We rent cleaning machines to shopping centres, stations and exhibition halls that are short of night staff. We need a driverless floor scrubber-dryer that wets, scrubs and dries hard floors in one pass and returns to its dock by itself.

Our machines change site every few weeks. They ride van tail lifts, pass goods doors and are handled by people who have never seen one. They get run into walls: a push at the drives' full force, from any side, must bend nothing. Site cleaners should change worn scrubbing and drying tools without hand tools. The machine works indoors, wet with detergent, among people and near stairs.

The maker is a sheet-metal fabricator. Steel moulding tools are ruled out at this volume, and its welders have no large fixtures.

| Target or limit | Value |
|---|---|
| Volume | 300 a year |
| Scrubbed path | 660 mm |
| Working speed | at least 0.9 m/s |
| Payload, water and detergent | 105 kg |
| Run time on 24 V, drawing 1,100 W | 4 h |
| Width, for goods doors | at most 1,000 mm |
| Height, to see over | at most 1,350 mm |
| Length, for tail lifts | at most 1,300 mm |
| Aisle in which it turns round | 1.6 m |
| Dry mass, for tail lifts | at most 300 kg |
| Building ramps | 8 %, up and down |
| Safety | IEC 63327 |

Our existing docks fix these points at the tail, measured from the machine's centre line and the floor:

| Dock connection | Sideways | Height |
|---|---|---|
| Water filling, DN20 | 186 mm left | 915 mm |
| Two charging contacts, 25 A | 94 mm right | 216 and 260 mm |
| Waste funnel for a 38 mm pipe | 62 mm left | 213 mm |

# The design

**1. Loads from the site**

I estimate 235 kg dry, so the full machine weighs 340 kg, or 3,340 N. An 8 % ramp takes 3,340 × 0.08 = 267 N, and rolling at 2 % takes 67 N. The other hard cases are the foot of a ramp, where wheels can hang free, and the wall.

**2. Turning in a 1.6 m aisle**

A steered front wheel turns the machine about its rear axle. On a 1.1 m machine with that axle 0.2 m from the tail, the front corner sweeps √(0.9² + 0.44²) = 1.0 m, which needs a 2 m aisle. I therefore put two driven wheels in the middle, steer by their speed difference, and make the body a 482 mm radius with flat sides. A castor stands ahead and another behind.

**3. Grip at the foot of a ramp**

The castors touch the floor 282 mm ahead of the axle and 288 mm behind. At the ramp's foot, a rigid axle would hang 282 × 0.08 × 288/570 = 11.4 mm clear. Each drive therefore rides on an arm pivoted 220 mm ahead, which drops 220 × sin 3.5° = 13.4 mm.

- **Level floor:** a coil spring gives 610 N and rubber buffers 540 N. With the arm's own weight, each tyre carries about 1,380 N. The two carry over three quarters of the full weight.
- **Ramp foot:** only the coil still pushes, and a tyre keeps about 620 N. At friction 0.3 the pair grips with 370 N, against about 200 N needed before tool drag, which has to be measured.
- **Torque:** the ramp needs 334 × 0.15/2 = 25 N·m a wheel. The 40:1 gear motors give 30 N·m, and 60 N·m at peak.
- **Brakes:** they hold 60 N·m at the wheel, where the ramp asks for 20.
- **Bearings:** on a crest one wheel takes 1,670 N. The outer 6006 then sees 1,670 × (47 + 61)/61 = 2,960 N, well within its dynamic rating of about 13 kN.

**4. 660 mm of scrubbing round a castor**

Two discs would each exceed 330 mm, since they must overlap, and would fill the space that the front castor needs. Three 240 mm discs fit. The outer pair stands 420 mm apart with the castor ahead of the gap between them. The third runs 175 mm behind and overlaps each by 30 mm.

They hang from a stainless deck on four parallel links. A 1,000 N actuator lifts the roughly 30 kg deck by 45 mm. Its pin floats in a 30 mm slot, so weight alone presses the brushes down. Each needs about 100 N × 0.4 × 0.1 m = 4 N·m, and its motor gives 11 N·m.

**5. Drying through turns**

A fixed squeegee cannot follow a turn. This one swings 25° each way on an upright pin, and a spring centres it. Its rear blade is 773 mm wide, 56 mm beyond the path on each side. Two acetal wheels set the blades' bend. A second actuator raises it for reversing.

**6. Two tanks on one footprint**

About 190 l must stand on the 0.30 m² behind the axle, which is 0.63 m of depth before walls and gaps. The two tanks together stand 0.75 m tall. Side by side, 90 kg of water would move about 0.4 m as it changes tanks and shift 90 × 0.4/0.79 = 46 kg from one wheel to the other. Instead, the recovery tank stands in a well in the fresh tank, on the centre line.

Suction of 18 kPa puts about 0.57 × 0.6 × 18,000 = 6 kN on the recovery tank's front wall. Hence 8 mm HDPE with deep flutes, still to be proved against buckling and creep. A steel bulkhead keeps the electronics on the dry side, and two 24 kg batteries ahead of it balance part of the water.

**7. A guard that meets walls**

The drives can push with 2 × 60/0.15 = 800 N. The guard is a 6 mm S355 band on two 8 mm S355 hangers. If one hanger took everything, its flange across the bolt holes would see 800 × 256/704 = 291 MPa, below 355. S235 would yield. The 5 mm S235 chassis plate under it has yet to be worked out.

The guard's lower rim, safety edge included, stands 22 mm up. A sharp ramp foot takes 206 × 0.08 = 16.5 mm, and with empty tanks a rear castor 3 mm clear lowers the nose by 3 × 206/570 = 1.1 mm more, so a rim at 17 mm would touch. The higher rim costs some strength: a 57 mm band is estimated at 250 MPa, and this one, 52 mm tall at the nose, sees 250 × 57/52 = 274 MPa. The notch for the edge's plug leaves only 41 mm, which needs its own sum.

A hinged guard would ease brush changes but put a latch in this load path, so I screw it on until the pins of section 12 replace the screws. It sits nearly flush with the hood, which leaves its safety edge little stroke. After 3 mm of it a wall meets the range sensor's window, then the hood, before the steel band, which must come forward. The scanners must stop the machine first.

**8. Power, sensing and lines**

- Two 104 Ah packs hold 208 × 24 = 4,990 Wh, or 4.5 h at 1,100 W.
- Two scanners, eight cliff sensors, three forward drop sensors and the safety edge feed a safety controller.
- Full speed is allowed only ahead, over floor seen to be level.
- Power links are 25 mm² flexible cable. Wheel motors have sealed, latched plugs.
- Cables and hoses have slack loops to the deck, squeegee and lid. Suction hose is 38 mm, water hose 8 mm.
- Bought complete: gear motors, actuators, castors, wheels, brushes, turbine, pumps, valves, batteries, sensors and controllers.

**9. Making 300 a year without steel moulds**

- **Chassis and arms:** laser-cut S235, folded, welded and powder coated. Tenons set the main plates in the chassis plate and replace large fixtures.
- **Brush deck:** stainless 304, because it lives in detergent.
- **Uprights, bow and tray:** 3 mm aluminium, to save mass.
- **Hood, face, lid and wheel caps:** vacuum-formed ABS, which asks for draft and round corners.
- **Tanks:** rotationally moulded HDPE. Slots at their screws absorb the scatter.
- **Hubs, bosses and rollers:** turned. The squeegee beam is milled.

**10. Assembly and service**

1. Weld and coat the chassis. Fit arms, drives and wheels.
2. Build the brush deck on the bench and pin it in from below.
3. Add pumps, valves, turbine, drains, squeegee arm and castors.
4. Fit sensors, guard and tray, then tanks and hoses.
5. Fit electronics, batteries, bow, lid and harnesses.
6. Close with hood and uprights. Add canister, brushes and squeegee.

In service:

- The squeegee slides off once its hose is pulled off and two hand knobs are loosened. Each machine is to come with a spare that has fresh blades, so cleaners swap it whole; the model's parts don't include it yet. The rental workshop renews the worn blades, which 14 strap screws hold.
- A braked spin throws a raised brush off its studs. A cone centres the new one as the deck comes down.
- Shims lower the blades as they wear.
- A hand hose empties the recovery tank without power.

**11. Check against the brief**

| Target | Verdict |
|---|---|
| 300 a year | Met: no steel moulds |
| 660 mm path | Met: 420 + 240 mm |
| 0.9 m/s | Met: 1.0 m/s at 64 rpm |
| 105 kg payload | Missed by about 2 kg: drives worked for it, but estimated fill about 100 l plus 3 l detergent |
| 4 h at 1,100 W, 24 V | To be tested: 4.5 h by capacity |
| Width 1,000 mm | Met: 889 mm over screw heads |
| Height 1,350 mm | Met: 1,192 mm at the hinges, lid shut |
| Length 1,300 mm | Met: about 1,145 mm, squeegee raised and swung |
| 1.6 m aisle | Met: about 1.42 m, squeegee fully swung |
| 300 kg dry | To be tested: estimated 235 kg |
| 8 % ramp | To be tested: with empty tanks the nose clears a sharp foot by 22 − 16.5 − 1.1 = 4.4 mm |
| Wall push | Missed from behind: the tail has no guard, so a push lands on the squeegee, which isn't sized for it. Missed at the nose too, where plastic meets the wall and bends before the band does its work. To be tested on the guard: hanger 291 MPa; band estimated at 274 MPa |
| Tools changed by hand | Missed. Brushes: eight guard screws must come out to withdraw them. Squeegee: met once the spare is supplied, swapped whole by hand |
| Dock positions | Met as drawn: water 186 mm left, 915 up; contacts 94 right, 216 and 260 up; waste 62 left, 213 up. Tank scatter of 2 % moves the water coupling 615 × 0.02 = 12 mm, so the dock's tolerance must be asked |
| IEC 63327 | To be tested |
| Drying in one pass, docking by itself | Not shown: needs trials on the first machine |

These weak spots stay open:

- Scrubbing uphill may need the drives' peak range. If the tools drag more than 400 − 334 = 66 N, it takes stronger gear motors.
- The recovery tank holds about 90 l, less than the fresh tank, so its level switch can end a run early. It must grow to match.
- With empty tanks the machine leans on the front castor, and the rear one stands a few millimetres clear. If it rocks, the rear castor must be packed down.
- An emergency skid on a wet floor is estimated at 0.3 m, and 0.5 m down a ramp. The drop sensors look over 0.9 m ahead of the castor. Both skids hang on a guessed friction and must be measured, wet and with full tanks, before release.

**12. A guard too fixed, a tank too small**

The model below lacks these changes, and they hold up its release.

- **Guard:** for brush changes it must hang on fixed pins that take the push, with hand latches only to keep it there; pins may hold the band's ends less stiffly than the screws do, so pins and band both have to be worked out. The band must also stand ahead of the hood and its window.
- **Squeegee:** its carrier, swing stop and arm must be sized for 800 N from behind.
- **Fresh tank:** it must take 105 − 3 = 102 l, proved by filling the first moulding. Both tanks grow taller for it, and the lid, bow and hood must rise with them, for which the height limit leaves 1,350 − 1,192 = 158 mm.

design.py (build123d, millimetres) builds the pieces and their assembly, and ends with product, the parts list, where each made piece names the folder of its shop programs. Its other words: bodies: what moves as one, the first standing still; joins: how the copies of a body hold; joints: a tree, each at 0 in the pose drawn; stops: copies that meet at the end of a range; loops: pins that close a linkage; couples: gears, screws, belts and cables; rolls: how it runs on the floor; springs: their two ends; cables: drawn only; order: each copy with the way it comes from, and how far; show: about six seconds of the product at work; along: threaded on before the wire is fixed; bends: pressed aside as the other moves; carries: the load of its use; yearly: how many are made in a year; spec: the ratings, loads, sizes and flows of such a product; drives: what moves each axis; tools: tool points with their payload; unit: two parts of one bought reducer or screw; harnesses: wires and cables with their ends, holds and runs, cut to length. Part 1 of 6:

FILE: design.py
"""Autonomous floor scrubber-dryer, 660 mm path. The origin is on the floor between the drive wheels; the nose points to -y, the robot's left to +x."""
import functools
import math

from build123d import *


# Body: a circle about the turning centre, with flat sides
BODY_R = 482
SIDE = 440
SETBACK = 35  # of the upper hood from its skirt
ROOF_Z = 1176
SIDES = (1, -1)  # left, right

# Hood
HOOD_Y, HOOD_Z, HOOD_T = -43, 137, 3  # rear edge, lower edge, wall
HOOD_BLEND = 24
HOOD_DRAFT = 1  # of the flat sides
HOOD_SPANS = [  # sections in the span, and its four control rows: radius, y of the centre, height at the side, height at the nose
    (8, [(BODY_R, 0, 100, 100), (BODY_R, 0, 280, 216), (BODY_R, 0, 438, 318), (BODY_R, 0, 454, 331)]),  # skirt
    (4, [(BODY_R, 0, 454, 331), (BODY_R, 0, 460, 337), (BODY_R, 2, 465, 342), (BODY_R, 7, 469, 346)]),  # edge of the shoulder
    (8, [(BODY_R, 7, 469, 346), (BODY_R, 18, 478, 355), (BODY_R, SETBACK, 492, 369), (BODY_R, SETBACK, 536, 413)]),  # shoulder
    (13, [(BODY_R, SETBACK, 536, 413), (BODY_R, SETBACK, 615, 505), (BODY_R, SETBACK, 810, 790), (BODY_R, SETBACK, 900, 900)]),  # wall
    (9, [(BODY_R, SETBACK, 900, 900), (BODY_R, SETBACK, 970, 970), (474, SETBACK, 1028, 1049), (430, SETBACK, 1076, 1076)]),  # brow
    (15, [(430, SETBACK, 1076, 1076), (345, SETBACK, 1169, 1128), (230, SETBACK, 1196, 1128), (40, SETBACK, 1196, 1184)]),  # roof
]
FACE_T, FACE_Z, FACE_Y = 3, 492, -300  # its rim is bonded behind the hood
FACE_HALF = [(0, 1079, 2500), (337, 1066, 176), (309, 720, 1500), (270, 536, 88), (0, 494, 1000)]  # x, z, radius
BOND = 0.2  # glue line
FACE_R = BODY_R - HOOD_T - BOND - FACE_T  # its inside
LOOP_Z, LOOP_L, LOOP_H, LOOP_W, LOOP_T = 777, 398, 68, 10, 4
LOOP_OPENING = (390, 69)
WINDOW_Z, WINDOW_H, WINDOW_TOP, WINDOW_FOOT, WINDOW_R = 617, 110, 168, 112, 22
PANE_T, PANE_LAP = 3, 10
INSERT_Z, INSERT_W, INSERT_H, INSERT_R = 300, 116, 60, 7
RAIL_LAP = 30  # bond between the hood and its rails
SEAM_SEAL_T, SEAM_SEAL_OUT = 10, [(439, 1000), (439, 1058, 30), (383, 1114, 290), (290, 1152, 260), (165, 1171, 600)]  # squeezed 2 mm by the hood
SEAM_SEAL_IN = [(408, 1000), (408, 1050, 20), (295, 1125, 190), (150, 1149, 290)]

# Uprights, bow, guard and rear tray
COVER_T = 3
UPRIGHT_Y = (HOOD_Y + 1, 58)
SKIRT_Z, SEAM_Z = 182, 959
SIDE_SCREW_Y, SIDE_SCREW_Z = -20, (316, 505, 773, 977)
SLIT_Z, SLIT_H, SLIT_W = (340, 741), 68, 7
BOW_HALF = [(SIDE - COVER_T / 2, SEAM_Z + 1), (SIDE - COVER_T / 2, 1055, 30), (384, 1115, 290), (290, 1157, 260), (165, ROOF_Z - COVER_T / 2, 600)]
GUARD_R, GUARD_T, GUARD_Z = 478, 6, (22, 74)  # its nose clears the foot of an 8 % ramp
EDGE_T, EDGE_X, EDGE_LEAD_ANGLE = 10, 417, -56  # the safety edge that faces it
GUARD_EAR_Y = -141
HANGER_T, HANGER_BEND, HANGER_X = 8, 18, 372  # the guard's hangers bear the drives' peak thrust from any side
GUARD_SCREWS = [(y, z) for y in (-59, -93) for z in (40, 112)]
TRAY_T, TRAY_Y, TRAY_SILL_Z = 3, 85, 275
TRAY_ANGLES, TRAY_SCREW_Z = (-55, -30, 30, 55), (215, 265)  # from the tail
TAB_W, TAB_H = 44, 95
CONTACT_ANGLE, CONTACT_Z, CONTACT_PITCH, CONTACT_D, CONTACT_L = 11, 238, 44, 24, 16  # charging contacts
BLOCK_T, BLOCK_SCREW_PITCH, BLOCK_HOLE = 8, 92, 6
NECK_D, NECK_FLATS, NECK_L = 14, 11, BLOCK_T + 0.2  # a contact's neck stands proud of the block, so that its screw clamps metal only
DISC_SPRING = (6.4, 14, 1.5)  # DIN 6796, M6, pressed flat

# Chassis
STEEL_T = 5
FLOOR_Z = 300  # top of the chassis plate
UNDER_Z = FLOOR_Z - STEEL_T
FRAME_X = SIDE - 3 * COVER_T
CHEEK_X, CHEEK_Z, CHEEK_GUSSET_Y = 348, 220, -150
WHEEL_NOTCH = (CHEEK_X + STEEL_T, 68)
RAIL_X = 120
RIB_H = 60
CASTOR_Y = (-320, 250)
CASTOR_H, CASTOR_D, CASTOR_TRAIL, CASTOR_HOLES = 128, 100, 38, (80, 60)
PAD_T = 8
POST = (40, 60, 5)
MAST, MAST_Y, MAST_H = (50, 30, 5), -327, 520
TOWER_Y = -110
HANGER_SCREWS = [(385, -82), (385, -127)]
CABLE_SLOT, CABLE_SLOT_Y = (104, 38), -70
GROMMET_HOLE = 35
FLOOR_GROMMETS, TOP_GROMMETS, PANEL_GROMMETS = [(-115, -410), (-165, 35), (-240, 34)], [(-150, 1120), (-312, 1075)], [(-160, 700)]
CHEEK_GROMMET, RAIL_GROMMET = (230, 264), (178, 264)  # y, z
WALL_Y, WALL_T = HOOD_Y, 3  # the bulkhead's front face
BRACKET_T, SHEET_T = 6, 2
BOW_SCREWS = [(-80, 1140), (80, 1140)]
TENON_L, TENON_H, TENON_PLAY = 20, 4, 0.6  # they set each plate in the chassis plate's slots for welding
TENONS = {  # size in plan, places, and the height at which they begin
    "Wheel cheek": ((STEEL_T, TENON_L), [(0, -245), (0, 250)], UNDER_Z),
    "Chassis rail": ((STEEL_T, TENON_L), [(0, 100), (0, 330)], UNDER_Z),
    **dict.fromkeys(["Pivot lug", "Inner pivot lug"], ((PAD_T, TENON_L), [(0, -188)], UNDER_Z)),
    "Castor gusset": ((STEEL_T, TENON_L), [(0, 100)], 0),
    "Cheek gusset": ((TENON_L, STEEL_T), [(-90, 0)], 0),
    "Front rib": ((TENON_L, STEEL_T), [(-200, 0), (200, 0)], 0),
    "Rear rib": ((TENON_L, STEEL_T), [(-80, 0), (50, 0)], 0),
    "Battery stop": ((TENON_L, STEEL_T), [(0, 0)], -TENON_H),
    "Lift tower": ((TENON_L, PAD_T), [(0, TOWER_Y)], FLOOR_Z - TENON_H),
    "Bulkhead": ((TENON_L, WALL_T), [(x, WALL_Y + WALL_T / 2) for x in (-320, 100, 320)], FLOOR_Z - TENON_H),
}

# Wheel drives
WHEEL_D, WHEEL_W, WHEEL_X = 300, 50, 370
AXLE_Z = WHEEL_D / 2
CAP_D, CAP_RISE, CAP_T, CAP_SEAT = 230, 10, 2, 42
CAP_SCREW_R = 109
WHEEL_SHAFT, WHEEL_KEY = 25, (8, 7, 28, 4)  # DIN 6885 key: width, height, length, depth in the shaft
HUB_X, HUB_SEAT, HUB_L, HUB_PILOT, WHEEL_PCD = 366, 32, 38, 50, 76
DRIVE_HOLES, DRIVE_PILOT, GEARBOX_W = (96, 96), 70, 96
WASHER_T = 3
FLAP_Y, FLAP_X, FLAP_T, FLAP_SCREW_Z = 168, 394, 4, (46, 66)
WHEEL_BEARING, WHEEL_SEAL, WHEEL_BEARING_Z = (30, 55, 13), (30, 47, 7), (-16, -77)  # 6006 and DIN 3760; from the mounting face
WHEEL_CROWN_R, WHEEL_MOTOR_Y = 52, (65, 230, 268, 290)  # motor, brake, encoder, end
# Each drive rides on an arm. On a level floor the body sits on the arms' rubber buffers, so the braked wheels carry about three quarters
# of it, whatever the tanks hold; a coil spring round each pair of buffers presses its wheel up to 13 mm down into a hollow
DRIVE_X, DRIVE_ARM_T = CHEEK_X + STEEL_T + 4.5, 8
DRIVE_PIVOT, DRIVE_PIN_L, DRIVE_STOP, DRIVE_SWING = (-220, 165), 90, (0, 235), (-3.5, 1)
DRIVE_PIN_X = 309  # where the pin's shoulder seats on the inner lug
DRIVE_BOSS_X, DRIVE_BOSS_L = DRIVE_PIN_X + 1.5, DRIVE_PIN_L - PAD_T - 3
ARM_BEAM, ARM_BEAM_Y, ARM_BEAM_HOLE = (30, 50, 3), (-246, -69), 30.3  # the box tube that carries a side load from the gearbox to the boss
BUFFER_D, BUFFER_H, BUFFER_SQUEEZE = 40, 30, 2  # at 270 N/mm each: 540 N
COIL_X, COIL_Y, COIL_Z = 400, 14, 318  # over the tyre, so that the weight does not twist the arm
COIL_D, COIL_WIRE, COIL_TURNS, COIL_L, COIL_FREE = 56, 5.5, 5, 2 * (BUFFER_H - BUFFER_SQUEEZE), 98  # 610 N as fitted, 400 N at full droop

# Brush deck
BRUSH_D = 240
BRUSHES = {"left": (210, -205, 0, 180), "right": (-210, -205, 0, 0), "middle": (0, -30, 180, 90)}  # x, y, turn of the motor, turn of the nozzle
DECK_Z, DECK_T = 95, 4
LIP_X, LIP_Y, LIP_Z = (115, 228), -348, 55
HOUSING_R, HOUSING_H, HOUSING_T, HOUSING_BEND = 131, 50, 2, 14
APRON_R, APRON_T, APRON_Z = HOUSING_R - 0.5, 3, (15, 60)  # as its band clip squeezes it
FRINGE_Z, FRINGE_PITCH, FRINGE_SLIT = 40, 10, 2  # slit to here, so that it folds as the bristles wear
BRUSH_SHAFT, BRUSH_KEY = 19, (6, 6, 25, 3.5)  # DIN 6885
BRUSH_HOLES, BRUSH_PILOT = (80, 80), 50
BRUSH_BEARING, BRUSH_SEAL, BRUSH_BEARING_Z = (25, 47, 12), (25, 40, 7), (2, 62)  # 6005 and DIN 3760; from the mounting face
BRUSH_CROWN_R, BRUSH_MOTOR_D, BRUSH_MOTOR_Y, BRUSH_MOTOR_Z, BRUSH_SPIGOT = 42, 86, (55, 205), 47, 6
BRUSH_TOP, BRUSH_HUB_Z, BRUSH_HUB_L = 58, 50, 34
BAYONET_R, BAYONET_TURN, BAYONET_ANGLES = 38, 28, (60, 180, 300)
NOZZLE_R, BRUSH_BACK_T = 78, 9.8
CONE_D, CONE_L, CONE_NOSE, CONE_RECESS = 39.5, 18, 10.5, 15  # it centres a brush on the floor before the studs land on it
JET_D = 1.2  # three like jets share the water evenly
LINK_T, LINK_W, PIVOT_L = 8, 28, 10
LINK_ROOT_Y, LINK_ROOT_Z, LINK_REACH, LINK_DROP = 35, (165, 235), 205, 23
LINK_L = math.hypot(LINK_REACH, LINK_DROP)
YOKE_X, YOKE_Y, YOKE_Z = RAIL_X - PIVOT_L, (-200, -120), 240
LUG_T, LUG_H, LUG_GAP, LIFT_PIN_L = 4, 28, 21, 30
LUG_FLOAT = 30  # in work the deck floats 15 mm each way and the rear blade over 30; an 8 % ramp takes 11 and 25
FLOAT_LUG_H = LUG_FLOAT + 16
DECK_PIN = (0, -160, YOKE_Z + FLOAT_LUG_H)
ACTUATOR_BASE, DECK_STROKE, ARM_STROKE = 105, 75, 50  # shut, pin to pin, it is base and stroke long
DECK_LIFT, DECK_DROP = 45, 27  # it drops as the bristles wear
TOWER_Z = DECK_PIN[2] + ACTUATOR_BASE + DECK_STROKE + DECK_LIFT + 2 + LUG_H

# Squeegee
FRONT_ARC, REAR_ARC = (-112, 663, 37), (6, 591, 40.5)  # the beam's faces: y of the centre, radius, half angle
BEAM_Z = (18, 50)
BLADE_H, FRONT_BLADE_T, REAR_BLADE_T = 55, 3, 4
BLADE_FOLD = 2
STRAP_Z, STRAP_H, STRAP_T = 28, 17, 1.5
FRONT_SCREW_ANGLES, REAR_SCREW_ANGLES = (4, 19, 34), (4, 15, 27, 38)
STUB_Y, STUB_D, STUB_WALL, STUB_L, STUB_SEAT = 574, 38, 2, 60, 12
ROLLER_AT, ROLLER_D, ROLLER_T, ROLLER_BORE, ROLLER_LIFT = (366, 454), 54, 8, 14, 6
KNOB_AT, KNOB_THREAD, KNOB_DRILL, DRILL_POINT = (100, 566), 23, 27, 0.18
STRAP_THREAD, STRAP_DRILL = 9, 11  # depths in the beam
SHIMS, SHIM_T = 3, 1  # each one moved under the carrier lowers the blades as they wear
BOSS_D = 30
CARRIER_Z, CARRIER_X = 61, 150  # its top face and its ears
TRAIL_Y, TRAIL_D, TRAIL_W = 485, 50, 19.6  # support wheels
TRAIL_AXLE = [(TRAIL_Y, TRAIL_D / 2 + BLADE_FOLD)]
SWING_Y, SWING, SWING_STOP_R, SWING_STOP_ANGLE, SWING_PIN_L = 378, 25, 75, 12, 50
ARM_PIVOT, ARM_X, ARM_T, ARM_WEB_Y, ARM_WEB_Z = (150, 165), RAIL_X + STEEL_T + 1.5, 5, (344, 442), 80
CASTOR_RELIEF_R = CASTOR_TRAIL + CASTOR_D / 2 + 11  # in the arm's web: the rear castor swivels past it with the squeegee sunk
SPRING_Y, SPRING_Z, SPRING_D, SPRING_WIRE = (430, 525), ARM_WEB_Z + 5.5, 10, 1.6
SPRING_COILS, SPRING_STRETCH = 33, 17  # it pulls with 50 N
ANCHOR_D, ANCHOR_EYE = 8, 2.5
SPRING_L = SPRING_Y[1] - SPRING_Y[0] - ANCHOR_D  # inside its hooks, from eye to eye
ARM_PIN, ARM_PUSH_ANGLE, SQUEEGEE_LIFT, SQUEEGEE_DROP = (-75, 385, ARM_WEB_Z + FLOAT_LUG_H), 40, 27, 11
ARM_ANCHOR = (ARM_PIN[0], ARM_PIN[1] - (UNDER_Z - LUG_H - ARM_PIN[2]) * math.tan(math.radians(ARM_PUSH_ANGLE)), UNDER_Z - LUG_H)

TURNED = {  # steps (diameter, z of its end), bore, chamfer
    "End roller": ([(ROLLER_D, ROLLER_T)], ROLLER_BORE, 1),
    "Roller sleeve": ([(18, ROLLER_LIFT - 0.1), (ROLLER_BORE - 0.2, ROLLER_LIFT + ROLLER_T + 0.3)], 8.5, 0.5),
    "Support wheel": ([(TRAIL_D, TRAIL_W)], 10.2, 1),
    "Carrier spacer": ([(20, CARRIER_Z - STEEL_T - BEAM_Z[1])], 8.5, 0.5),
    "Swing boss": ([(BOSS_D, ARM_WEB_Z - CARRIER_Z - 1.1), (BOSS_D + 6, SWING_PIN_L - 2.3)], 18, 0.5),
    "Arm boss": ([(BOSS_D, DRIVE_X + DRIVE_ARM_T - DRIVE_BOSS_X), (BOSS_D + 6, DRIVE_BOSS_L)], 18, 0.5),
    "Wheel hub": ([(45, HUB_SEAT - 10), (98, HUB_SEAT), (HUB_PILOT - 0.1, HUB_L)], WHEEL_SHAFT, 0.5),
    "Brush hub": ([(CONE_D, BRUSH_TOP - BRUSH_HUB_Z), (98, BRUSH_TOP - BRUSH_HUB_Z + 12), (44, BRUSH_HUB_L)], BRUSH_SHAFT, 0.5),
    "Brush cone": ([(CONE_D, CONE_L)], 9, 0.5),
    "Charging contact": ([(NECK_D, NECK_L), (CONTACT_D, NECK_L + CONTACT_L)], 0, 0.5),
}

# Tanks and lid
TANK_Y, TANK_Z, TANK_T, TANK_EDGE = 62, 960, 6, 12
NICHE = (-324, 203, 555)  # its inner, rear and upper walls
WELL = (290, 317, 450)  # half width, rear wall and height of the floor of the recovery tank's well
WELL_DRAFT, WELL_FALL, WELL_GAP, WELL_CORNER = 2, 2, 5, 205  # the floor falls toward the drains
LOBE_X, LOBE_Z = (328, 421), ((400, 940), (575, 940))  # the fresh tank reaches forward behind each upright
GROOVE = (40, 400)  # for the suction hose
RECOVERY_Y, RECOVERY_X, RECOVERY_RIM_Z, RECOVERY_Z, RECOVERY_EDGE = -30, 410, TANK_Z + 7, 1050, 30
RECOVERY_T, RIB_R, RIB_Y, BEAD_R, BEAD_X = 8, 25, 140, 22, 182  # wall, side ribs and top beads against 18 kPa of suction
FLUTE_X, FLUTE_DEPTH, FLUTE_R, FLUTE_FLANK = (-110, 0, 110), 48, 16, 20  # they stiffen the front and rear walls, which shrink off them
MANHOLE_Y, MANHOLE_D, HATCH_KNOB_X, HATCH_T, GASKET_T = 150, 170, 126, 6, 15
TANK_SCREWS, TANK_SLOT = [(x, y) for x in (-225, 225) for y in (195, 335)], (17, 11)  # the slots take 2 % of scatter and warmth
RECOVERY_SCREWS, RECOVERY_SLOT = [(-250, 630), (250, 630)], 12  # slots take up the mouldings' scatter
FLANGE_D, FLANGE_T, INSERT_THREAD = 28, 2, 24  # of the spin-weld fittings
FITTING_HOLE, TANK_GAP = 16, RECOVERY_Y - WALL_Y - WALL_T
FEED_AT, LOW_SWITCH_AT = (-277, 332), (-130, 355)  # x, z
OUTLET_AT, OUTLET_HOLE, OUTLET_BOSS, G34 = (285, 322), 34, (44, 10), (26.44, 1.814)  # cock and strainer, under the tail; G3/4 threads
FILLER_AT, OVERFLOW_AT, AIR_AT, FULL_SWITCH_AT = (-160, 392), (100, 412), (250, 45), (-250, 45)  # x, y
DRAINS = [(62, 22), (164, 22)]  # to the dock, and to the hand hose, which stands outside the suction hose's swing
FILLER_D, DRAIN_D, SWITCH_HOLE = 60, 38, 25
FLOAT_CAGE_D, FLOAT_CAGE_L, FLOAT_D, FLOAT_RISE, CAGE_THREAD = 74, 140, 59, 61, (-10, -24)  # the ball rests below the draught
FLOAT_DROP = FLOAT_CAGE_L - 1 - FLOAT_D / 2
DOCK_AT, DOCK_HOLE, DOCK_FLAT = (186, 428, 915), 46, 46  # on a moulded flat that faces straight aft, the way the robot docks
CLIP_ANGLE, CLIP_Z, CLIP_REACH = -10, 900, 35  # holds the hand hose
HAND_HOSE_BEND = 55
DRAIN_Z, DRAIN_FALL, DRAIN_BEND, DRAIN_END_Y, DRAIN_WALL, DRAIN_SOCKET = 230, 2, 76, 510, 2, 55
DRAIN_HOSE_Z = (373, WELL[2] - 3)
ELBOW_BEND, ELBOW_REACH, CUFF_L = 32, 66, 50
CANISTER_AT, CANISTER = (-380, 133, 283), (106, 124, 246)
CANISTER_STOP_Y = CANISTER_AT[1] - CANISTER[1] / 2 - 1  # keeps it off the tyre
HOLDER_SCREWS, HOLDER_LIP = [(106, 263), (172, 263)], 9
LID_Z, LID_T, LID_DRAFT = 990, 4, 3
LID_SWING, STAY_AT, STAY_T = 70, (118, 235), 1.5  # the rope that ends the lid's swing
LID_PROFILE = [(476, LID_Z), (452, 1052, 120), (390, 1122, 250), (295, 1163, 250), (175, ROOF_Z, 400)]  # radius, height, blend
BUMPER_AT = (92, 1040)  # y, z
BUFFER_AT = (250, 383)
HINGE_X, HINGE_Y, HINGE_PITCH, HINGE_LEAF_T, HINGE_PIN_Z = 80, 60, 36, 7, 8
CONSOLE = Plane((0, 270, 1135), (1, 0, 0), Vector(0, 0, 1).rotate(Axis.X, -17))  # the flat on the lid's back
STOP_X, KEY_X, DISPLAY_PLUG_X, PANEL_HOLE, DISPLAY_HOLES = 150, -150, -50, 22.3, (150, 80)  # IEC 60947 holes

# Units under the hood
BATTERY, BATTERY_AT = (160, 315, 255), (135, -216)
ROD_Y, ROD_PITCH, ROD_L = -222, 180, 285
TURBINE_H, TIE_MOUNT_H, VALVE_SPOUT = 190, 5, 6
TURBINE_AT, TURBINE_FEET, EXHAUST_AT, MOUNT_H = (314, -204), [(0, -62), (54, 31), (-54, 31)], (0, 94), 20
PANEL_Y, PANEL_SCREW_Z = MAST_Y - MAST[1] / 2 - WALL_T, (700, 805)
SCANNER_Y, SCANNER_Z, SCANNER_T, SCANNER_HOLES, SCANNER_SCREW_Z = -428, 185, 4, [(-20, 0), (20, 0)], (215, 250)
REAR_SCANNER_AT, REAR_SCANNER_SCREWS = (-182, 390, 238), [(368, 275), (392, 275)]  # it looks out between the tray and the lifted squeegee
CLIFF_R, CLIFF_ANGLES = 450, (44, 22, -22, -44)  # from the nose; they look down between the guard and the brushes
CLIFF_WASHER = (5.3, 10, 1)  # ISO 7089, M5: it keeps a screw's tip off the tank
TAIL_CLIFF_R, TAIL_CLIFF_ANGLES = 460, (120, 147, -147, -120)  # behind each tyre, and on both sides behind the rear castor
DROP_Z, DROP_TILT, DROP_SHELF, DROP_SCREWS = 716, 40, 66, [(-40, 731), (40, 731)]  # the drop sensors look through the window at the floor 0.94 m ahead of the castor
DROP_PITCH, DROP_FAN, DROP_SENSOR, DROP_HOLES = 32, 23, (18, 30, 20), [(0, -9), (0, 9)]  # the outer two, 50 mm outside the tyres' tracks
CAMERA_Y, CAMERA_Z, CAMERA_HOLES, CAMERA_SCREWS = -412, 566, [(-22.5, 0), (22.5, 0)], [(-32, 586), (32, 586)]
SPOT_Z, PANEL_Z = 626, 620  # the batteries slide out under the panel
BOX_X, BOX_Z, BOX_DEPTH, BOX_T = (-392, 200), (650, 1040), 125, 1.5
BOX_SCREWS = [(x, z) for x in (BOX_X[0] - 14, BOX_X[1] + 14) for z in (700, 950)]
EAVE_Z, EAVE_DEPTH, EAVE_LAP, EAVE_HOLE_Y = 1047, 62, 15, WALL_Y - 23  # the drip roof over the electronics
MAIN_SWITCH_AT, MAIN_STUD_X, MAIN_SWITCH_HOLES = (160, 1095), 22, [(-46, 0), (46, 0)]
EAVE_GROMMETS = [(x, EAVE_HOLE_Y) for x in (-85, -235, -345, MAIN_SWITCH_AT[0] - MAIN_STUD_X, MAIN_SWITCH_AT[0] + MAIN_STUD_X)]
BOARD_T, STANDOFF_H = 1.6, 10
BOARD, BOARD_AT, BOARD_HOLES = (150, 100), (-303, 765), (140, 90)
LIGHT_BOARD, LIGHT_BOARD_HOLES = (380, 70), [(-140, 0), (-45, 0), (45, 0), (140, 0)]
LIGHT_SOCKET = (-120, 0)
BOARD_SOCKETS = {  # Micro-Fit headers of the cleaning board: place, nets from pin 1 on
    "J1": ((55.5, 22), ["VIN", "VIN", "CANH", "KEYED", "GND", "GND", "CANL", None]),
    "J2": ((40, 39), ["CANH", "CANL"]),
    "J3": ((47, -39), [None, "DECK_A", "DECK_B", "GND", "DECK_POT", "+3V3"]),
    "J4": ((20, -39), [None, "ARM_A", "ARM_B", "GND", "ARM_POT", "+3V3"]),
    "J5": ((-51, -37), ["PUMP", "DOSE", "+24V", "+24V"]),
    "J6": ((-27, -37), ["VALVE", "DRAIN", "LOW", "+24V", "+24V", "GND"]),
    "J7": ((-2, -37), ["LOOP", "SPOT", "+24V_KEY", "+24V_KEY"]),
    "J8": ((-52, 39), ["FULL", "GND"]),
}
FOOT_T, RELAY_FOOT_T = 3, 4  # mounting flange of a bought unit
RING_T = 2  # a cable lug under a terminal's nut
WALL = Plane.XZ.offset(-WALL_Y)
PANEL = Plane.XZ.offset(-PANEL_Y)
FLOOR = Plane.XY.offset(FLOOR_Z)
UNDER = Plane((0, 0, UNDER_Z), (1, 0, 0), (0, 0, -1))  # its y points ahead
UNITS = {  # seat, place on it, size of the case, screw holes
    "Traction controller": (WALL, (-90, 775), (110, 110, 40), [(-46, 63), (46, 63), (0, -63)]),
    "Brush controller": (WALL, (90, 775), (110, 110, 40), [(-46, 63), (46, 63), (0, -63)]),
    "Fuse block": (WALL, (174, 740), (32, 90, 30), [(0, 53), (0, -53)]),
    "Contactor": (WALL, (140, 935), (70, 56, 45), [(-25, 36), (25, -36)]),
    "Safety controller": (WALL, (-12, 935), (96, 70, 50), [(-36, 43), (0, -43)]),
    "Computer": (WALL, (-235, 935), (190, 80, 50), [(-85, 48), (30, 48), (-85, -48)]),
    "Antenna": (WALL, (-235, 1090), (70, 30, 24), [(-43, 0), (43, 0)]),
    "Blue spot": (PANEL, (0, SPOT_Z), (56, 56, 22), [(38, 0), (-38, 0)]),
    "Water pump": (FLOOR, (FEED_AT[0], -245), (56, 110, 62), [(0, -63), (-36, 30)]),
    "Dosing pump": (FLOOR, (-362, -175), (44, 56, 62), [(0, 36), (0, -36)]),
    "Water valve": (FLOOR, (0, 12), (44, 34, 30), [(0, -25), (0, 25)]),
    "Drain valve": (FLOOR, DRAINS[0], (66, 66, 70), [(0, -41), (41, 0)]),
    "Drain socket": (FLOOR, DRAINS[1], (48, 48, 70), [(0, -32), (32, 0)]),
    "Range sensor": (FLOOR, (0, -448), (70, 28, 22), [(-43, 0), (43, 0)]),
    "Charge relay": (UNDER, (-168, -235), (44, 44, 40), [(-30, 0), (30, 0)]),
    "Cliff sensor": (None, None, (26, 20, 32), [(-21, 0), (21, 0)]),
}

UP, DOWN, LEFT, RIGHT, AFT, AHEAD = (0, 0, 1), (0, 0, -1), (1, 0, 0), (-1, 0, 0), (0, 1, 0), (0, -1, 0)
ROTOR_SHAFT, ARMATURE_D = 12, 60
MOTOR_BOX_X = 78  # the wheel motor's sockets, above its axis
SOCKETS = {  # of the bought units, in their own coordinates: kind, mouth, way out
    "Traction controller": {"left": ("XT60", (42, -58, 16), AHEAD), "left signal": ("Micro-Fit 2x3", (18, -58, 16), AHEAD), "right": ("XT60", (-18, -58, 16), AHEAD),
                            "right signal": ("Micro-Fit 2x3", (-42, -58, 16), AHEAD), "board": ("Micro-Fit 2x4", (-58, 20, 30), RIGHT), "can": ("Micro-Fit 2x1", (58, -35, 16), LEFT),
                            "stop": ("Micro-Fit 2x5", (58, 32, 30), LEFT)},
    "Brush controller": {"right": ("XT60", (-42, -58, 16), AHEAD), "middle": ("XT60", (-18, -58, 16), AHEAD), "left": ("XT60", (18, -58, 16), AHEAD),
                         "turbine": ("XT60", (42, -58, 16), AHEAD), "can": ("Micro-Fit 2x1", (-58, 5, 16), RIGHT), "stop": ("Micro-Fit 2x2", (-8, 58, 30), AFT)},
    "Fuse block": {"control": ("Mini-Fit 2", (0, 48, 18), AFT)},
    "Contactor": {"coil": ("Micro-Fit 2x2", (-38, -12, 16), RIGHT)},
    "Charge relay": {"in": ("lead", (0, -25, 20), AHEAD), "out": ("lead", (10, 25, 20), AFT), "signal": ("lead", (-13, 25, 20), AFT)},
    "Safety controller": {"return": ("Mini-Fit 2", (28, -38, 16), AHEAD), "scanner": ("Micro-Fit 2x4", (-33, -38, 16), AHEAD), "coil": ("Micro-Fit 2x2", (51, 18, 16), LEFT),
                          "computer": ("Micro-Fit 2x2", (-51, 18, 16), RIGHT), "console": ("Micro-Fit 2x3", (0, 38, 40), AFT), "tail": ("Micro-Fit 2x5", (-33, -38, 39), AHEAD),
                          "floor": ("Micro-Fit 2x7", (-4, -38, 39), AHEAD), "traction": ("Micro-Fit 2x5", (30, -38, 39), AHEAD), "brush": ("Micro-Fit 2x2", (51, -20, 39), LEFT),
                          "drop": ("Micro-Fit 2x11", (-3, -38, 16), AHEAD)},
    "Computer": {"supply": ("Micro-Fit 2x2", (98, -15, 16), LEFT), "scanner": ("RJ45", (72, -43, 16), AHEAD), "range": ("USB-A", (48, -43, 16), AHEAD),
                 "camera": ("USB-A", (24, -43, 16), AHEAD), "can": ("Micro-Fit 2x1", (-40, -43, 40), AHEAD), "display": ("USB-C", (98, 28, 40), LEFT),
                 "antenna": ("SMA", (0, 43, 12), AFT), "tail": ("RJ45", (48, -43, 36), AHEAD)},
    "Antenna": {"lead": ("lead", (0, -18, 12), AHEAD)},
    "Blue spot": {"lead": ("lead", (-21, 21, 12), (-0.707, 0.707, 0))},
    "Water pump": {"lead": ("lead", (0, -40, 65), UP)},
    "Dosing pump": {"lead": ("lead", (0, -16, 65), UP)},
    "Water valve": {"lead": ("lead", (-19, 0, 85), RIGHT)},
    "Drain valve": {"lead": ("lead", (-36, -24, 45), RIGHT)},
    "Cliff sensor": {"lead": ("lead", (0, -13, 14), AHEAD)},
    "Drop sensor": {"lead": ("lead", (0, DROP_SENSOR[1] / 2 + 3, 13), AFT)},
    "Range sensor": {"data": ("USB-C", (0, 17, 12), AFT)},
    "Wheel motor": {"power": ("Deutsch 2", (MOTOR_BOX_X, 147, -34), AHEAD), "signal": ("M12 8", (MOTOR_BOX_X, 147, -62), AHEAD)},  # both sealed and latched
    "Brush motor": {"tail": ("lead", (0, 222, 47), AFT), "side": ("lead", (19, 212, 47), LEFT)},
    **dict.fromkeys(["Deck actuator", "Squeegee actuator"], {"lead": ("lead", (-63, 0, 29), RIGHT)}),
    "Turbine": {"lead": ("lead", (-48, 0, 165), UP)},
    "Scanner": {"supply": ("M12 8", (-33, -13, -20), RIGHT), "data": ("M12 4", (-33, 13, -20), RIGHT)},
    "Rear scanner": {"supply": ("M12 8", (-13, 33, -20), AFT), "data": ("M12 4", (13, 33, -20), AFT)},
    "Camera": {"data": ("USB-C", (-34, 0, 28), UP)},
    "Display": {"data": ("USB-C", (DISPLAY_PLUG_X, 0, -8), DOWN)},
    "Battery": {"charge": ("SB50", (-45, 130, BATTERY[2] + 3), UP)},
    **dict.fromkeys(["Level switch", "Full switch"], {"lead": ("lead", (0, 0, 14), UP)}),
}
STUDS = {  # power terminals: thread and the face under the lug
    "Battery": {"plus": (8, (0, 95, BATTERY[2] + 8)), "minus": (8, (0, 30, BATTERY[2] + 8))},
    "Fuse block": {"in": (8, (0, -28, 38)), "out": (8, (0, 28, 38))},
    "Main switch": {name: (8, (side * MAIN_STUD_X, 0, 18)) for name, side in zip(("in", "out"), SIDES)},
    "Contactor": {"in": (8, (20, -8, 53)), "out": (8, (-20, -8, 53))},
    "Traction controller": {"plus": (8, (30, 32, 48)), "minus": (8, (-30, -15, 48))},
    "Brush controller": {"plus": (8, (30, 32, 48)), "minus": (8, (-30, -15, 48))},
}
TAILS = {  # hose tails: end, way out, diameter
    "Water pump": {"in": ((0, 119, FEED_AT[1] - FLOOR_Z), AFT, 8), "out": ((0, 35, 77), UP, 8), "detergent": ((0, 85, 77), UP, 6)},
    "Dosing pump": {"in": ((-12, 14, 77), UP, 6), "out": ((12, 14, 77), UP, 6)},
    "Water valve": {"in": ((-37, 0, 18), RIGHT, 8)},
    "Distributor": {"in": ((0, 23, 11), AFT, 8), "left": ((23, 0, 11), LEFT, 8), "right": ((-23, 0, 11), RIGHT, 8)},
    **dict.fromkeys(["Nozzle", "Valve elbow"], {"in": ((0, 23, 11), AFT, 8)}),
    "Canister": {"out": ((-8, -12, CANISTER[2] + 5), AHEAD, 6)},
    "Strainer": {"out": ((0, 33, 30), AFT, 8)},
    "Suction stub": {"hose": ((0, 0, STUB_L), UP, STUB_D)},
    **dict.fromkeys(["Air elbow", "Inlet elbow"], {"hose": ((0, ELBOW_REACH, ELBOW_BEND + 3), AFT, STUB_D)}),
    "Turbine": {"hose": ((0, 0, TURBINE_H), UP, STUB_D)},
}
HOSE_WALL = {8: 1.5, 6: 1}  # by bore

# ISO metric threads: pitch, clearance hole, socket head, button head, key of the socket
PITCH = {3: 0.5, 4: 0.7, 5: 0.8, 6: 1, 8: 1.25, 12: 1.75}
CLEAR = {3: 3.4, 4: 4.5, 5: 5.5, 6: 6.6, 8: 9}
CAP_HEAD = {4: 7, 5: 8.5, 6: 10, 8: 13}
BUTTON_HEAD = {3: 5.7, 4: 7.6, 5: 9.5, 6: 10.5, 8: 14}
HEX_KEY = {3: 2, 4: 2.5, 5: 3, 6: 4, 8: 5}
SHOULDER = {8: (6, 11, 13, 5.5), 10: (8, 13, 16, 7), 16: (12, 18, 24, 11)}  # ISO 7379: thread, its length, head, its height
WELD_NUT = {5: (10, 4, 7), 8: (14, 6.5, 10.5)}  # DIN 929: across flats, height, hole for its pilot
LOCK_NUT = {5: (8, 5, 11.8), 6: (10, 6, 14), 8: (13, 8, 17.5), 12: (18, 12, 26)}  # DIN 6923: across flats, height, flange
LARGE_WASHER_T = {6: 1.6, 8: 2}
HEAVY_WASHER = (8.4, 21, 4)  # DIN 7349, M8
PIVOT_HOLE = 8  # tapped for a 10 mm shoulder screw, which a nut behind the plate locks
BUSH_HOLE = 12


# Sketch and feature helpers

def grid(pitches, at=(0, 0)):
    return [(at[0] + i * pitches[0] / 2, at[1] + j * pitches[1] / 2) for i in (-1, 1) for j in (-1, 1)]


def polar(radius, angle, at=(0, 0)):
    return at[0] + radius * math.cos(math.radians(angle)), at[1] + radius * math.sin(math.radians(angle))


def both_sides(half):
    """The corners of a symmetric outline, from those on its +x side."""
    return [*half, *((-x, *rest) for x, *rest in reversed(half) if x)]


def outline(corners):
    """A face through corners (x, y) or (x, y, radius)."""
    turns = []
    for before, corner, after in zip([corners[-1], *corners], corners, [*corners[1:], corners[0]]):
        p, radius = Vector(*corner[:2]), corner[2] if len(corner) > 2 else 0
        a, b = (Vector(*before[:2]) - p).normalized(), (Vector(*after[:2]) - p).normalized()
        half = math.radians(a.get_angle(b)) / 2
        turns.append([p + a * (radius / math.tan(half)), p + (a + b).normalized() * (radius / math.sin(half) - radius), p + b * (radius / math.tan(half))] if radius else [p])
    edges = []
    for turn, following in zip(turns, [*turns[1:], turns[0]]):
        edges += [Edge.make_three_point_arc(*turn)] if len(turn) > 1 else []
        edges.append(Edge.make_line(turn[-1], following[0]))
    face = Face(Wire(edges))
    return face if face.normal_at().Z > 0 else -face


def rectangle(xs, ys, radius=0):
    return outline([(xs[0], ys[0], radius), (xs[1], ys[0], radius), (xs[1], ys[1], radius), (xs[0], ys[1], radius)])


def grown(face, by):
    return Face(face.outer_wire().offset_2d(by))


def folded(path, thickness, radius=0):
    """The section of a bent sheet along its middle line; a corner may give its own inside radius."""
    points = [Vector(*p[:2]) for p in path]
    ways = [(b - a).normalized() for a, b in zip(points, points[1:])]
    skins = {1: [], -1: []}
    for corner, p, a, b in zip(path, points, [ways[0], *ways], [*ways, ways[-1]]):
        mitre, turn = Vector(-a.Y - b.Y, a.X + b.X) * (thickness / 2 / (1 + a.dot(b))), a.cross(b).Z
        for side, skin in skins.items():
            q, inside = p + mitre * side, corner[2] if len(corner) > 2 else radius
            skin.append((q.X, q.Y, 0 if abs(turn) < 1e-9 else inside + thickness * (turn * side < 0)))
    return outline(skins[1] + skins[-1][::-1])


def band(radius, thickness, end_y, angle, blend, way):
    """The plan of a strip that follows the body: a flat side, a blend, the round nose (way -1) or tail (way 1), and back."""
    r, x, a = radius - thickness / 2, SIDE - thickness / 2, math.radians(angle)
    return folded(both_sides([(x, end_y), (x, way * (r - x * math.sin(a)) / math.cos(a), blend), (0, way * r / math.cos(a), radius - thickness)]), thickness)


def pad(face, plane, start, end, mode=Mode.ADD):
    """Extrudes a face, drawn in a plane, from start to end along the plane's normal."""
    extrude(plane.offset(start) * face, amount=end - start, dir=plane.z_dir, mode=mode)


def block(xs, ys, zs, radius=0, mode=Mode.ADD):
    pad(rectangle(xs, ys, radius), Plane.XY, *zs, mode)


def boss(at, way, d, length, mode=Mode.ADD):
    with Locations(Plane(at, z_dir=way)):
        Cylinder(d / 2, length, align=(Align.CENTER, Align.CENTER, Align.MIN), mode=mode)


def bore(at, way, d, depth):
    boss(at, way, d, depth, Mode.SUBTRACT)


def holes(plane, points, d, reach=12):
    """Holes through what lies within reach of the plane."""
    with Locations(plane), Locations(*points):
        Cylinder(d / 2, 2 * reach, mode=Mode.SUBTRACT)


def turn(profile, mode=Mode.ADD):
    """Revolves corners (radius, z) about z."""
    revolve(Plane.XZ * outline(profile), Axis.Z, mode=mode)


def sleeve(steps, hole, lead_in=0.5):
    """A turned body of steps (diameter, z of its end) from z = 0, with a bore, and chamfers at both ends."""
    corners, z = [], 0
    for d, end in steps:
        corners, z = [*corners, (d / 2, z), (d / 2, end)], end
    first, last, r, c = corners[0][0], corners[-1][0], hole / 2, lead_in
    inside = [(r + c, z), (r, z - c), (r, c), (r + c, 0)] if hole else [(0, z), (0, 0)]
    turn([(first - c, 0), (first, c), *corners[1:-1], (last, z - c), (last - c, z), *inside])


def cushion(xs, ys, zs, radius):
    """A box with all its edges rounded."""
    box = Solid.make_box(xs[1] - xs[0], ys[1] - ys[0], zs[1] - zs[0], Plane((xs[0], ys[0], zs[0])))
    return box.fillet(radius, box.edges())


def sharp_edges(part):
    beside = {}
    for face in part.faces():
        for edge in face.edges():
            beside.setdefault(edge, []).append(face)
    return [e for e, f in beside.items() if len(f) == 2 and f[0].normal_at(e @ 0.5).get_angle(f[1].normal_at(e @ 0.5)) > 3]


def stadium(length, height):
    with BuildSketch(mode=Mode.PRIVATE) as sketch:
        SlotOverall(length, height)
    return sketch.sketch.face()


def curved_pane(flat, radius, thickness):
    """A flat outline, bent about z to that inside radius, on the -y side."""
    def bent(wire):
        spot = lambda p: (radius * math.sin(p.X / (radius + thickness / 2)), p.Y)
        return Wire([Edge.make_spline([spot(e @ (k / 12)) for k in range(13)]) for e in wire.edges()])

    seen = Face(bent(flat.outer_wire()), [bent(w) for w in flat.inner_wires()])
    drum = Solid.make_cylinder(radius, 400, Plane.XY.offset(-200)) & Solid.extrude(Plane.XZ * seen, (0, -2 * radius, 0))
    with BuildPart() as pane:
        thicken(drum.faces().filter_by(GeomType.CYLINDER).sort_by(SortBy.AREA)[-1], thickness)
    return pane.part


def arc_strip(radii, zs, half_angle, mode=Mode.ADD):
    """A strip on edge, curved about z and centred on +y."""
    revolve((Plane.YZ * rectangle(radii, zs)).rotate(Axis.Z, -half_angle), Axis.Z, 2 * half_angle, mode=mode)


def radial(radius, angle, z=0, centre_y=0):
    """The upright plane that touches a circle at an angle from the tail, looking outward; its y is up."""
    way = Vector(AFT).rotate(Axis.Z, angle)
    return Plane(way * radius + (0, centre_y, z), Vector(UP).cross(way), way)


def unit_holes(seat):
    return [(at[0] + x, at[1] + y) for on, at, _, pattern in UNITS.values() if on is seat for x, y in pattern]


def tenon_plans(name, play=0):
    (w, l), places, _ = TENONS[name]
    return [rectangle((x - (w + play) / 2, x + (w + play) / 2), (y - (l + play) / 2, y + (l + play) / 2)) for x, y in places]


def tenons(name):
    for plan in tenon_plans(name):
        pad(plan, Plane.XY, TENONS[name][2], TENONS[name][2] + TENON_H)


def drain_height(y):
    return DRAIN_Z - (y - DRAINS[0][1]) * math.tan(math.radians(DRAIN_FALL))


# Hood and face

@functools.cache
def hood_loft(wall):
    """The round body of the hood, that far under its skin."""
    sections = []
    for count, span in HOOD_SPANS:
        for k in range(count + (span is HOOD_SPANS[-1][1])):
            t = k / count
            weights = ((1 - t) ** 3, 3 * t * (1 - t) ** 2, 3 * t * t * (1 - t), t ** 3)
            rates = (-(1 - t) ** 2, (1 - t) * (1 - 3 * t), t * (2 - 3 * t), t * t)
            (r, y, side_z, nose_z), (dr, dy, d_side, d_nose) = ([sum(w * v for w, v in zip(by, column)) for column in zip(*span)] for by in (weights, rates))
            side = Vector(r, side_z) - Vector(d_side, -dr).normalized() * wall
            nose = Vector(r, nose_z) - Vector(d_nose, dy - dr).normalized() * wall
            ring = [(side.X * s, y + nose.X * c, side.Y + (side.Y - nose.Y) * c) for c, s in (polar(1, i * 360 / 32) for i in range(32))]
            sections.append(Wire([Edge.make_spline(ring, periodic=True, parameters=list(range(33)))]))
    return Solid.make_loft(sections)


def hood_body(wall, past=0):
    half = lambda y: SIDE - wall + (y - HOOD_Y + RAIL_LAP) * math.tan(math.radians(HOOD_DRAFT))
    with BuildPart() as body:
        pad(outline(both_sides([(half(y), y) for y in (-BODY_R - 50, HOOD_Y + past)])), Plane.XY, HOOD_Z - min(past, 25), ROOF_Z + 100)
        add(hood_loft(wall), mode=Mode.INTERSECT)
        flats = [f for f in body.faces().filter_by(GeomType.PLANE) if abs(f.normal_at().X) > 0.9]
        fillet([e for f in flats for e in f.edges() if e.geom_type != GeomType.LINE], HOOD_BLEND - wall)
    return body.part


def face_opening():
    return outline(both_sides(FACE_HALF))


def insert_opening():
    return rectangle((PANE_LAP - INSERT_W / 2, INSERT_W / 2 - PANE_LAP), (INSERT_Z - 12, INSERT_Z + 22), INSERT_R)


def window_outline():
    return outline(both_sides([(WINDOW_FOOT / 2, -WINDOW_H / 2, WINDOW_R), (WINDOW_TOP / 2, WINDOW_H / 2, WINDOW_R)]))


def face_windows():
    return [Pos(0, LOOP_Z) * stadium(*LOOP_OPENING), Pos(0, WINDOW_Z) * window_outline()]


def make_hood():
    outside, inside = hood_body(0), hood_body(HOOD_T, past=5)
    with BuildPart() as hood:
        add(outside)
        add(inside, mode=Mode.SUBTRACT)
        for opening in (face_opening(), insert_opening()):
            pad(opening, Plane.XZ, 200, BODY_R + 10, Mode.SUBTRACT)
    return hood.part


def make_face():
    windows = face_windows()
    with BuildPart() as face:
        pad(rectangle((-SIDE, SIDE), (FACE_Z, ROOF_Z)), Plane.XZ, -FACE_Y, BODY_R)
        for window in windows:
            pad(window, Plane.XZ, 200, BODY_R, Mode.SUBTRACT)
        add(hood_loft(HOOD_T + BOND), mode=Mode.INTERSECT)
        add(hood_loft(BODY_R - FACE_R), mode=Mode.SUBTRACT)
    return face.part


def make_light_loop():
    ring = Face(stadium(LOOP_L, LOOP_H).outer_wire(), [stadium(LOOP_L - 2 * LOOP_W, LOOP_H - 2 * LOOP_W).outer_wire()])
    return curved_pane(ring, FACE_R, LOOP_T)


def make_loop_centre():
    return curved_pane(stadium(LOOP_L - 2 * LOOP_W - 0.6, LOOP_H - 2 * LOOP_W - 0.6), FACE_R, FACE_T)


def make_diffuser():
    return curved_pane(stadium(LOOP_L + 2 * PANE_LAP, LOOP_H + 2 * PANE_LAP), FACE_R - PANE_T, PANE_T)


def make_camera_window():
    return curved_pane(grown(window_outline(), PANE_LAP), FACE_R - PANE_T, PANE_T)


def make_range_window():
    return curved_pane(rectangle((-INSERT_W / 2, INSERT_W / 2), (-INSERT_H / 2, INSERT_H / 2), INSERT_R), BODY_R + BOND, PANE_T)


def make_hood_rail():
    """Bonded into the hood; its open slots slide under the side screws."""
    with BuildPart() as rail:
        with BuildSketch(Plane.YZ):
            add(rectangle((HOOD_Y - RAIL_LAP, SIDE_SCREW_Y + 14), (SIDE_SCREW_Z[0] - 10, SIDE_SCREW_Z[-1] + 14), 3))
            with Locations(*[(SIDE_SCREW_Y + 10, z) for z in SIDE_SCREW_Z]):
                SlotCenterToCenter(20, CLEAR[8], mode=Mode.SUBTRACT)
        extrude(amount=COVER_T / 2, both=True)
    return rail.part


def make_seam_seal():
    """Closed-cell foam between the bulkhead's front face and the hood: what enters the roof's seam runs down the wet side."""
    with BuildPart() as seal:
        pad(outline(both_sides(SEAM_SEAL_OUT) + both_sides(SEAM_SEAL_IN)[::-1]), WALL, 0, SEAM_SEAL_T)
    return seal.part


# Outer sheet metal

def upright(notched):
    front, rear = UPRIGHT_Y
    notch = [(37, TRAY_SILL_Z + 3, 3), (37, NICHE[2] - 15, 10), (rear, NICHE[2], 10)] if notched else [(rear, TRAY_SILL_Z + 3, 3)]
    with BuildPart() as plate:
        with BuildSketch(Plane.YZ):
            add(outline([(front, SKIRT_Z, 2), (TRAY_Y - 8, SKIRT_Z, 2), (TRAY_Y - 8, TRAY_SILL_Z + 3, 2), *notch, (rear, SEAM_Z - 1, 2), (front, SEAM_Z - 1, 2)]))
            with Locations(*[(front, z) for z in SLIT_Z]):
                RectangleRounded(2 * SLIT_W, SLIT_H, 2, mode=Mode.SUBTRACT)
        extrude(amount=COVER_T / 2, both=True)
        holes(Plane.YZ, [(SIDE_SCREW_Y, z) for z in SIDE_SCREW_Z[:-1]], CLEAR[8])
    return plate.part


def make_left_upright():
    return upright(notched=False)


def make_right_upright():
    return upright(notched=True)


def hinge_screws(leaf):
    return [(side * HINGE_X + s * HINGE_PITCH / 2, HINGE_Y + leaf * HINGE_PITCH / 2) for side in SIDES for s in SIDES]


def make_top_bow():
    with BuildPart() as bow:
        pad(folded(both_sides(BOW_HALF), COVER_T), Plane.XZ, -UPRIGHT_Y[1], -UPRIGHT_Y[0])
        holes(Plane.YZ, [(SIDE_SCREW_Y, SIDE_SCREW_Z[-1])], CLEAR[8], reach=BODY_R)
        holes(Plane.XY.offset(ROOF_Z), hinge_screws(-1), CLEAR[6])
    return bow.part


def make_bow_bracket():
    y, z = WALL_Y + WALL_T + BRACKET_T / 2, ROOF_Z - COVER_T - BRACKET_T / 2
    with BuildPart() as bracket:
        pad(folded([(y, BOW_SCREWS[0][1] - 14), (y, z), (UPRIGHT_Y[1] - 3, z)], BRACKET_T, BRACKET_T), Plane.YZ, -HINGE_X - 32, HINGE_X + 32)
        holes(WALL, BOW_SCREWS, 6)
        holes(Plane.XY.offset(z), hinge_screws(-1), 6)
    return bracket.part


def make_guard():
    low, high = GUARD_Z
    with BuildPart() as guard:
        pad(band(GUARD_R, GUARD_T, HOOD_Y, 61, 100, -1), Plane.XY, low, HOOD_Z - 1)
        pad(rectangle((-GUARD_R - 20, GUARD_EAR_Y), (high, HOOD_Z + 20), 4), Plane.YZ, -BODY_R, BODY_R, Mode.SUBTRACT)  # the scanner's gap
        holes(Plane.YZ, GUARD_SCREWS, CLEAR[6], reach=BODY_R)
        pad(rectangle((-5, 5), (-5, 20), 4.5), edge_lead(), -2 * GUARD_T, GUARD_T, Mode.SUBTRACT)
    return guard.part


def edge_lead():
    """Where the safety edge's M8 socket passes a notch in the guard; unplugged, the guard comes off for a change of brushes."""
    return radial(GUARD_R, 180 + EDGE_LEAD_ANGLE, GUARD_Z[1] - 6)


def make_safety_edge():
    with BuildPart() as edge:
        revolve(Plane.XZ * outline([(GUARD_R, GUARD_Z[0]), (GUARD_R + EDGE_T, GUARD_Z[0], 3), (GUARD_R + EDGE_T, GUARD_Z[1], 3), (GUARD_R, GUARD_Z[1])]), Axis.Z)
        block((-EDGE_X, EDGE_X), (-2 * GUARD_R, 0), (0, HOOD_Z), mode=Mode.INTERSECT)
        boss(edge_lead().offset(1).origin, -edge_lead().z_dir, 8, GUARD_T + 2)
    return edge.part

def guard_hanger(side):
    x, z = SIDE - GUARD_T - HANGER_T / 2, FLOOR_Z + HANGER_T / 2
    with BuildPart() as hanger:
        pad(folded([(side * x, 22), (side * x, z), (side * HANGER_X, z)], HANGER_T, HANGER_BEND), Plane.XZ, 46, -GUARD_EAR_Y)
        pad(outline([(-57, z + 10), (-57, 240), (-46, 200), (-46, z + 10)]), Plane.YZ, -SIDE, SIDE, Mode.SUBTRACT)
        holes(FLOOR, [(side * u, v) for u, v in HANGER_SCREWS], CLEAR[8])
        holes(Plane.YZ.offset(side * x), GUARD_SCREWS, 6)
    return hanger.part


def make_left_hanger():
    return guard_hanger(1)


def make_right_hanger():
    return guard_hanger(-1)


def make_rear_tray():
    with BuildPart() as tray:
        pad(band(BODY_R, TRAY_T, TRAY_Y, 64, 30, 1), Plane.XY, SKIRT_Z, FLOOR_Z - 1)
        pad(rectangle((0, 188), (TRAY_SILL_Z, FLOOR_Z + 20), 4), Plane.YZ, -BODY_R, 0, Mode.SUBTRACT)  # sill under the canister
        for angle in TRAY_ANGLES:
            holes(radial(BODY_R, angle), [(0, z) for z in TRAY_SCREW_Z], CLEAR[5] + 0.5)
        contacts = radial(BODY_R, CONTACT_ANGLE, CONTACT_Z)
        holes(contacts, [(0, s * CONTACT_PITCH / 2) for s in SIDES], CONTACT_D + 8)
        holes(contacts, [(0, s * BLOCK_SCREW_PITCH / 2) for s in SIDES], CLEAR[5])
        for x, _ in DRAINS:
            with BuildSketch(radial(BODY_R, -math.degrees(math.asin(x / BODY_R)), drain_height(math.sqrt(BODY_R ** 2 - x ** 2)))):
                SlotOverall(DRAIN_D + 8, DRAIN_D + 4)
            extrude(amount=10, both=True, mode=Mode.SUBTRACT)
    return tray.part


def make_tray_tab():
    with BuildPart() as tab:
        block((-TAB_W / 2, TAB_W / 2), (-TAB_H, 0), (-STEEL_T, 0))
        holes(Plane.XY, [(0, z - UNDER_Z) for z in TRAY_SCREW_Z], 5)
    return tab.part


def block_outline():
    return rectangle((-18, 18), (-BLOCK_SCREW_PITCH / 2 - 8, BLOCK_SCREW_PITCH / 2 + 8), 5)


def neck_holes():
    """They keep the contacts from turning."""
    return [Pos(0, s * CONTACT_PITCH / 2) * rectangle((-NECK_FLATS / 2 - 0.1, NECK_FLATS / 2 + 0.1), (-NECK_D / 2 - 0.1, NECK_D / 2 + 0.1), 3) for s in SIDES]


def make_contact_block():
    with BuildPart() as insulator:
        pad(block_outline(), Plane.XY, -BLOCK_T, 0)
        for hole in neck_holes():
            pad(hole, Plane.XY, -BLOCK_T, 0, Mode.SUBTRACT)
        holes(Plane.XY, [(0, s * BLOCK_SCREW_PITCH / 2) for s in SIDES], BLOCK_HOLE)
    return insulator.part


def make_charging_contact():
    with BuildPart() as contact:
        sleeve(*TURNED["Charging contact"])
        for side in SIDES:
            block(sorted((side * NECK_FLATS / 2, side * NECK_D)), (-NECK_D, NECK_D), (0, NECK_L), mode=Mode.SUBTRACT)
        Hole(6 / 2)
    return contact.part


def make_canister_holder():
    x, lip, shelf = -CHEEK_X - STEEL_T - SHEET_T / 2, -FRAME_X, CANISTER_AT[2] - SHEET_T / 2
    with BuildPart() as holder:
        pad(folded([(x, HOLDER_SCREWS[0][1] - 10), (x, shelf), (lip, shelf), (lip, CANISTER_AT[2] + HOLDER_LIP)], SHEET_T, SHEET_T), Plane.XZ, -186, -TRAY_Y - 3)
        holes(Plane.YZ.offset(x), HOLDER_SCREWS, CLEAR[5])
    return holder.part


# Chassis weldment

def battery_rods():
    return [(side * BATTERY_AT[0] + s * ROD_PITCH / 2, ROD_Y) for side in SIDES for s in SIDES]


def turbine_feet():
    return [(TURBINE_AT[0] + x, TURBINE_AT[1] + y) for x, y in TURBINE_FEET]


def cliff_seats():
    return [Rot(Z=angle) * UNDER.location * Pos(0, radius) for radius, angles in ((CLIFF_R, CLIFF_ANGLES), (TAIL_CLIFF_R, TAIL_CLIFF_ANGLES)) for angle in angles]


def cliff_screws():
    return [(p.X, -p.Y) for p in ((place * Pos(*at)).position for place in cliff_seats() for at in UNITS["Cliff sensor"][3])]
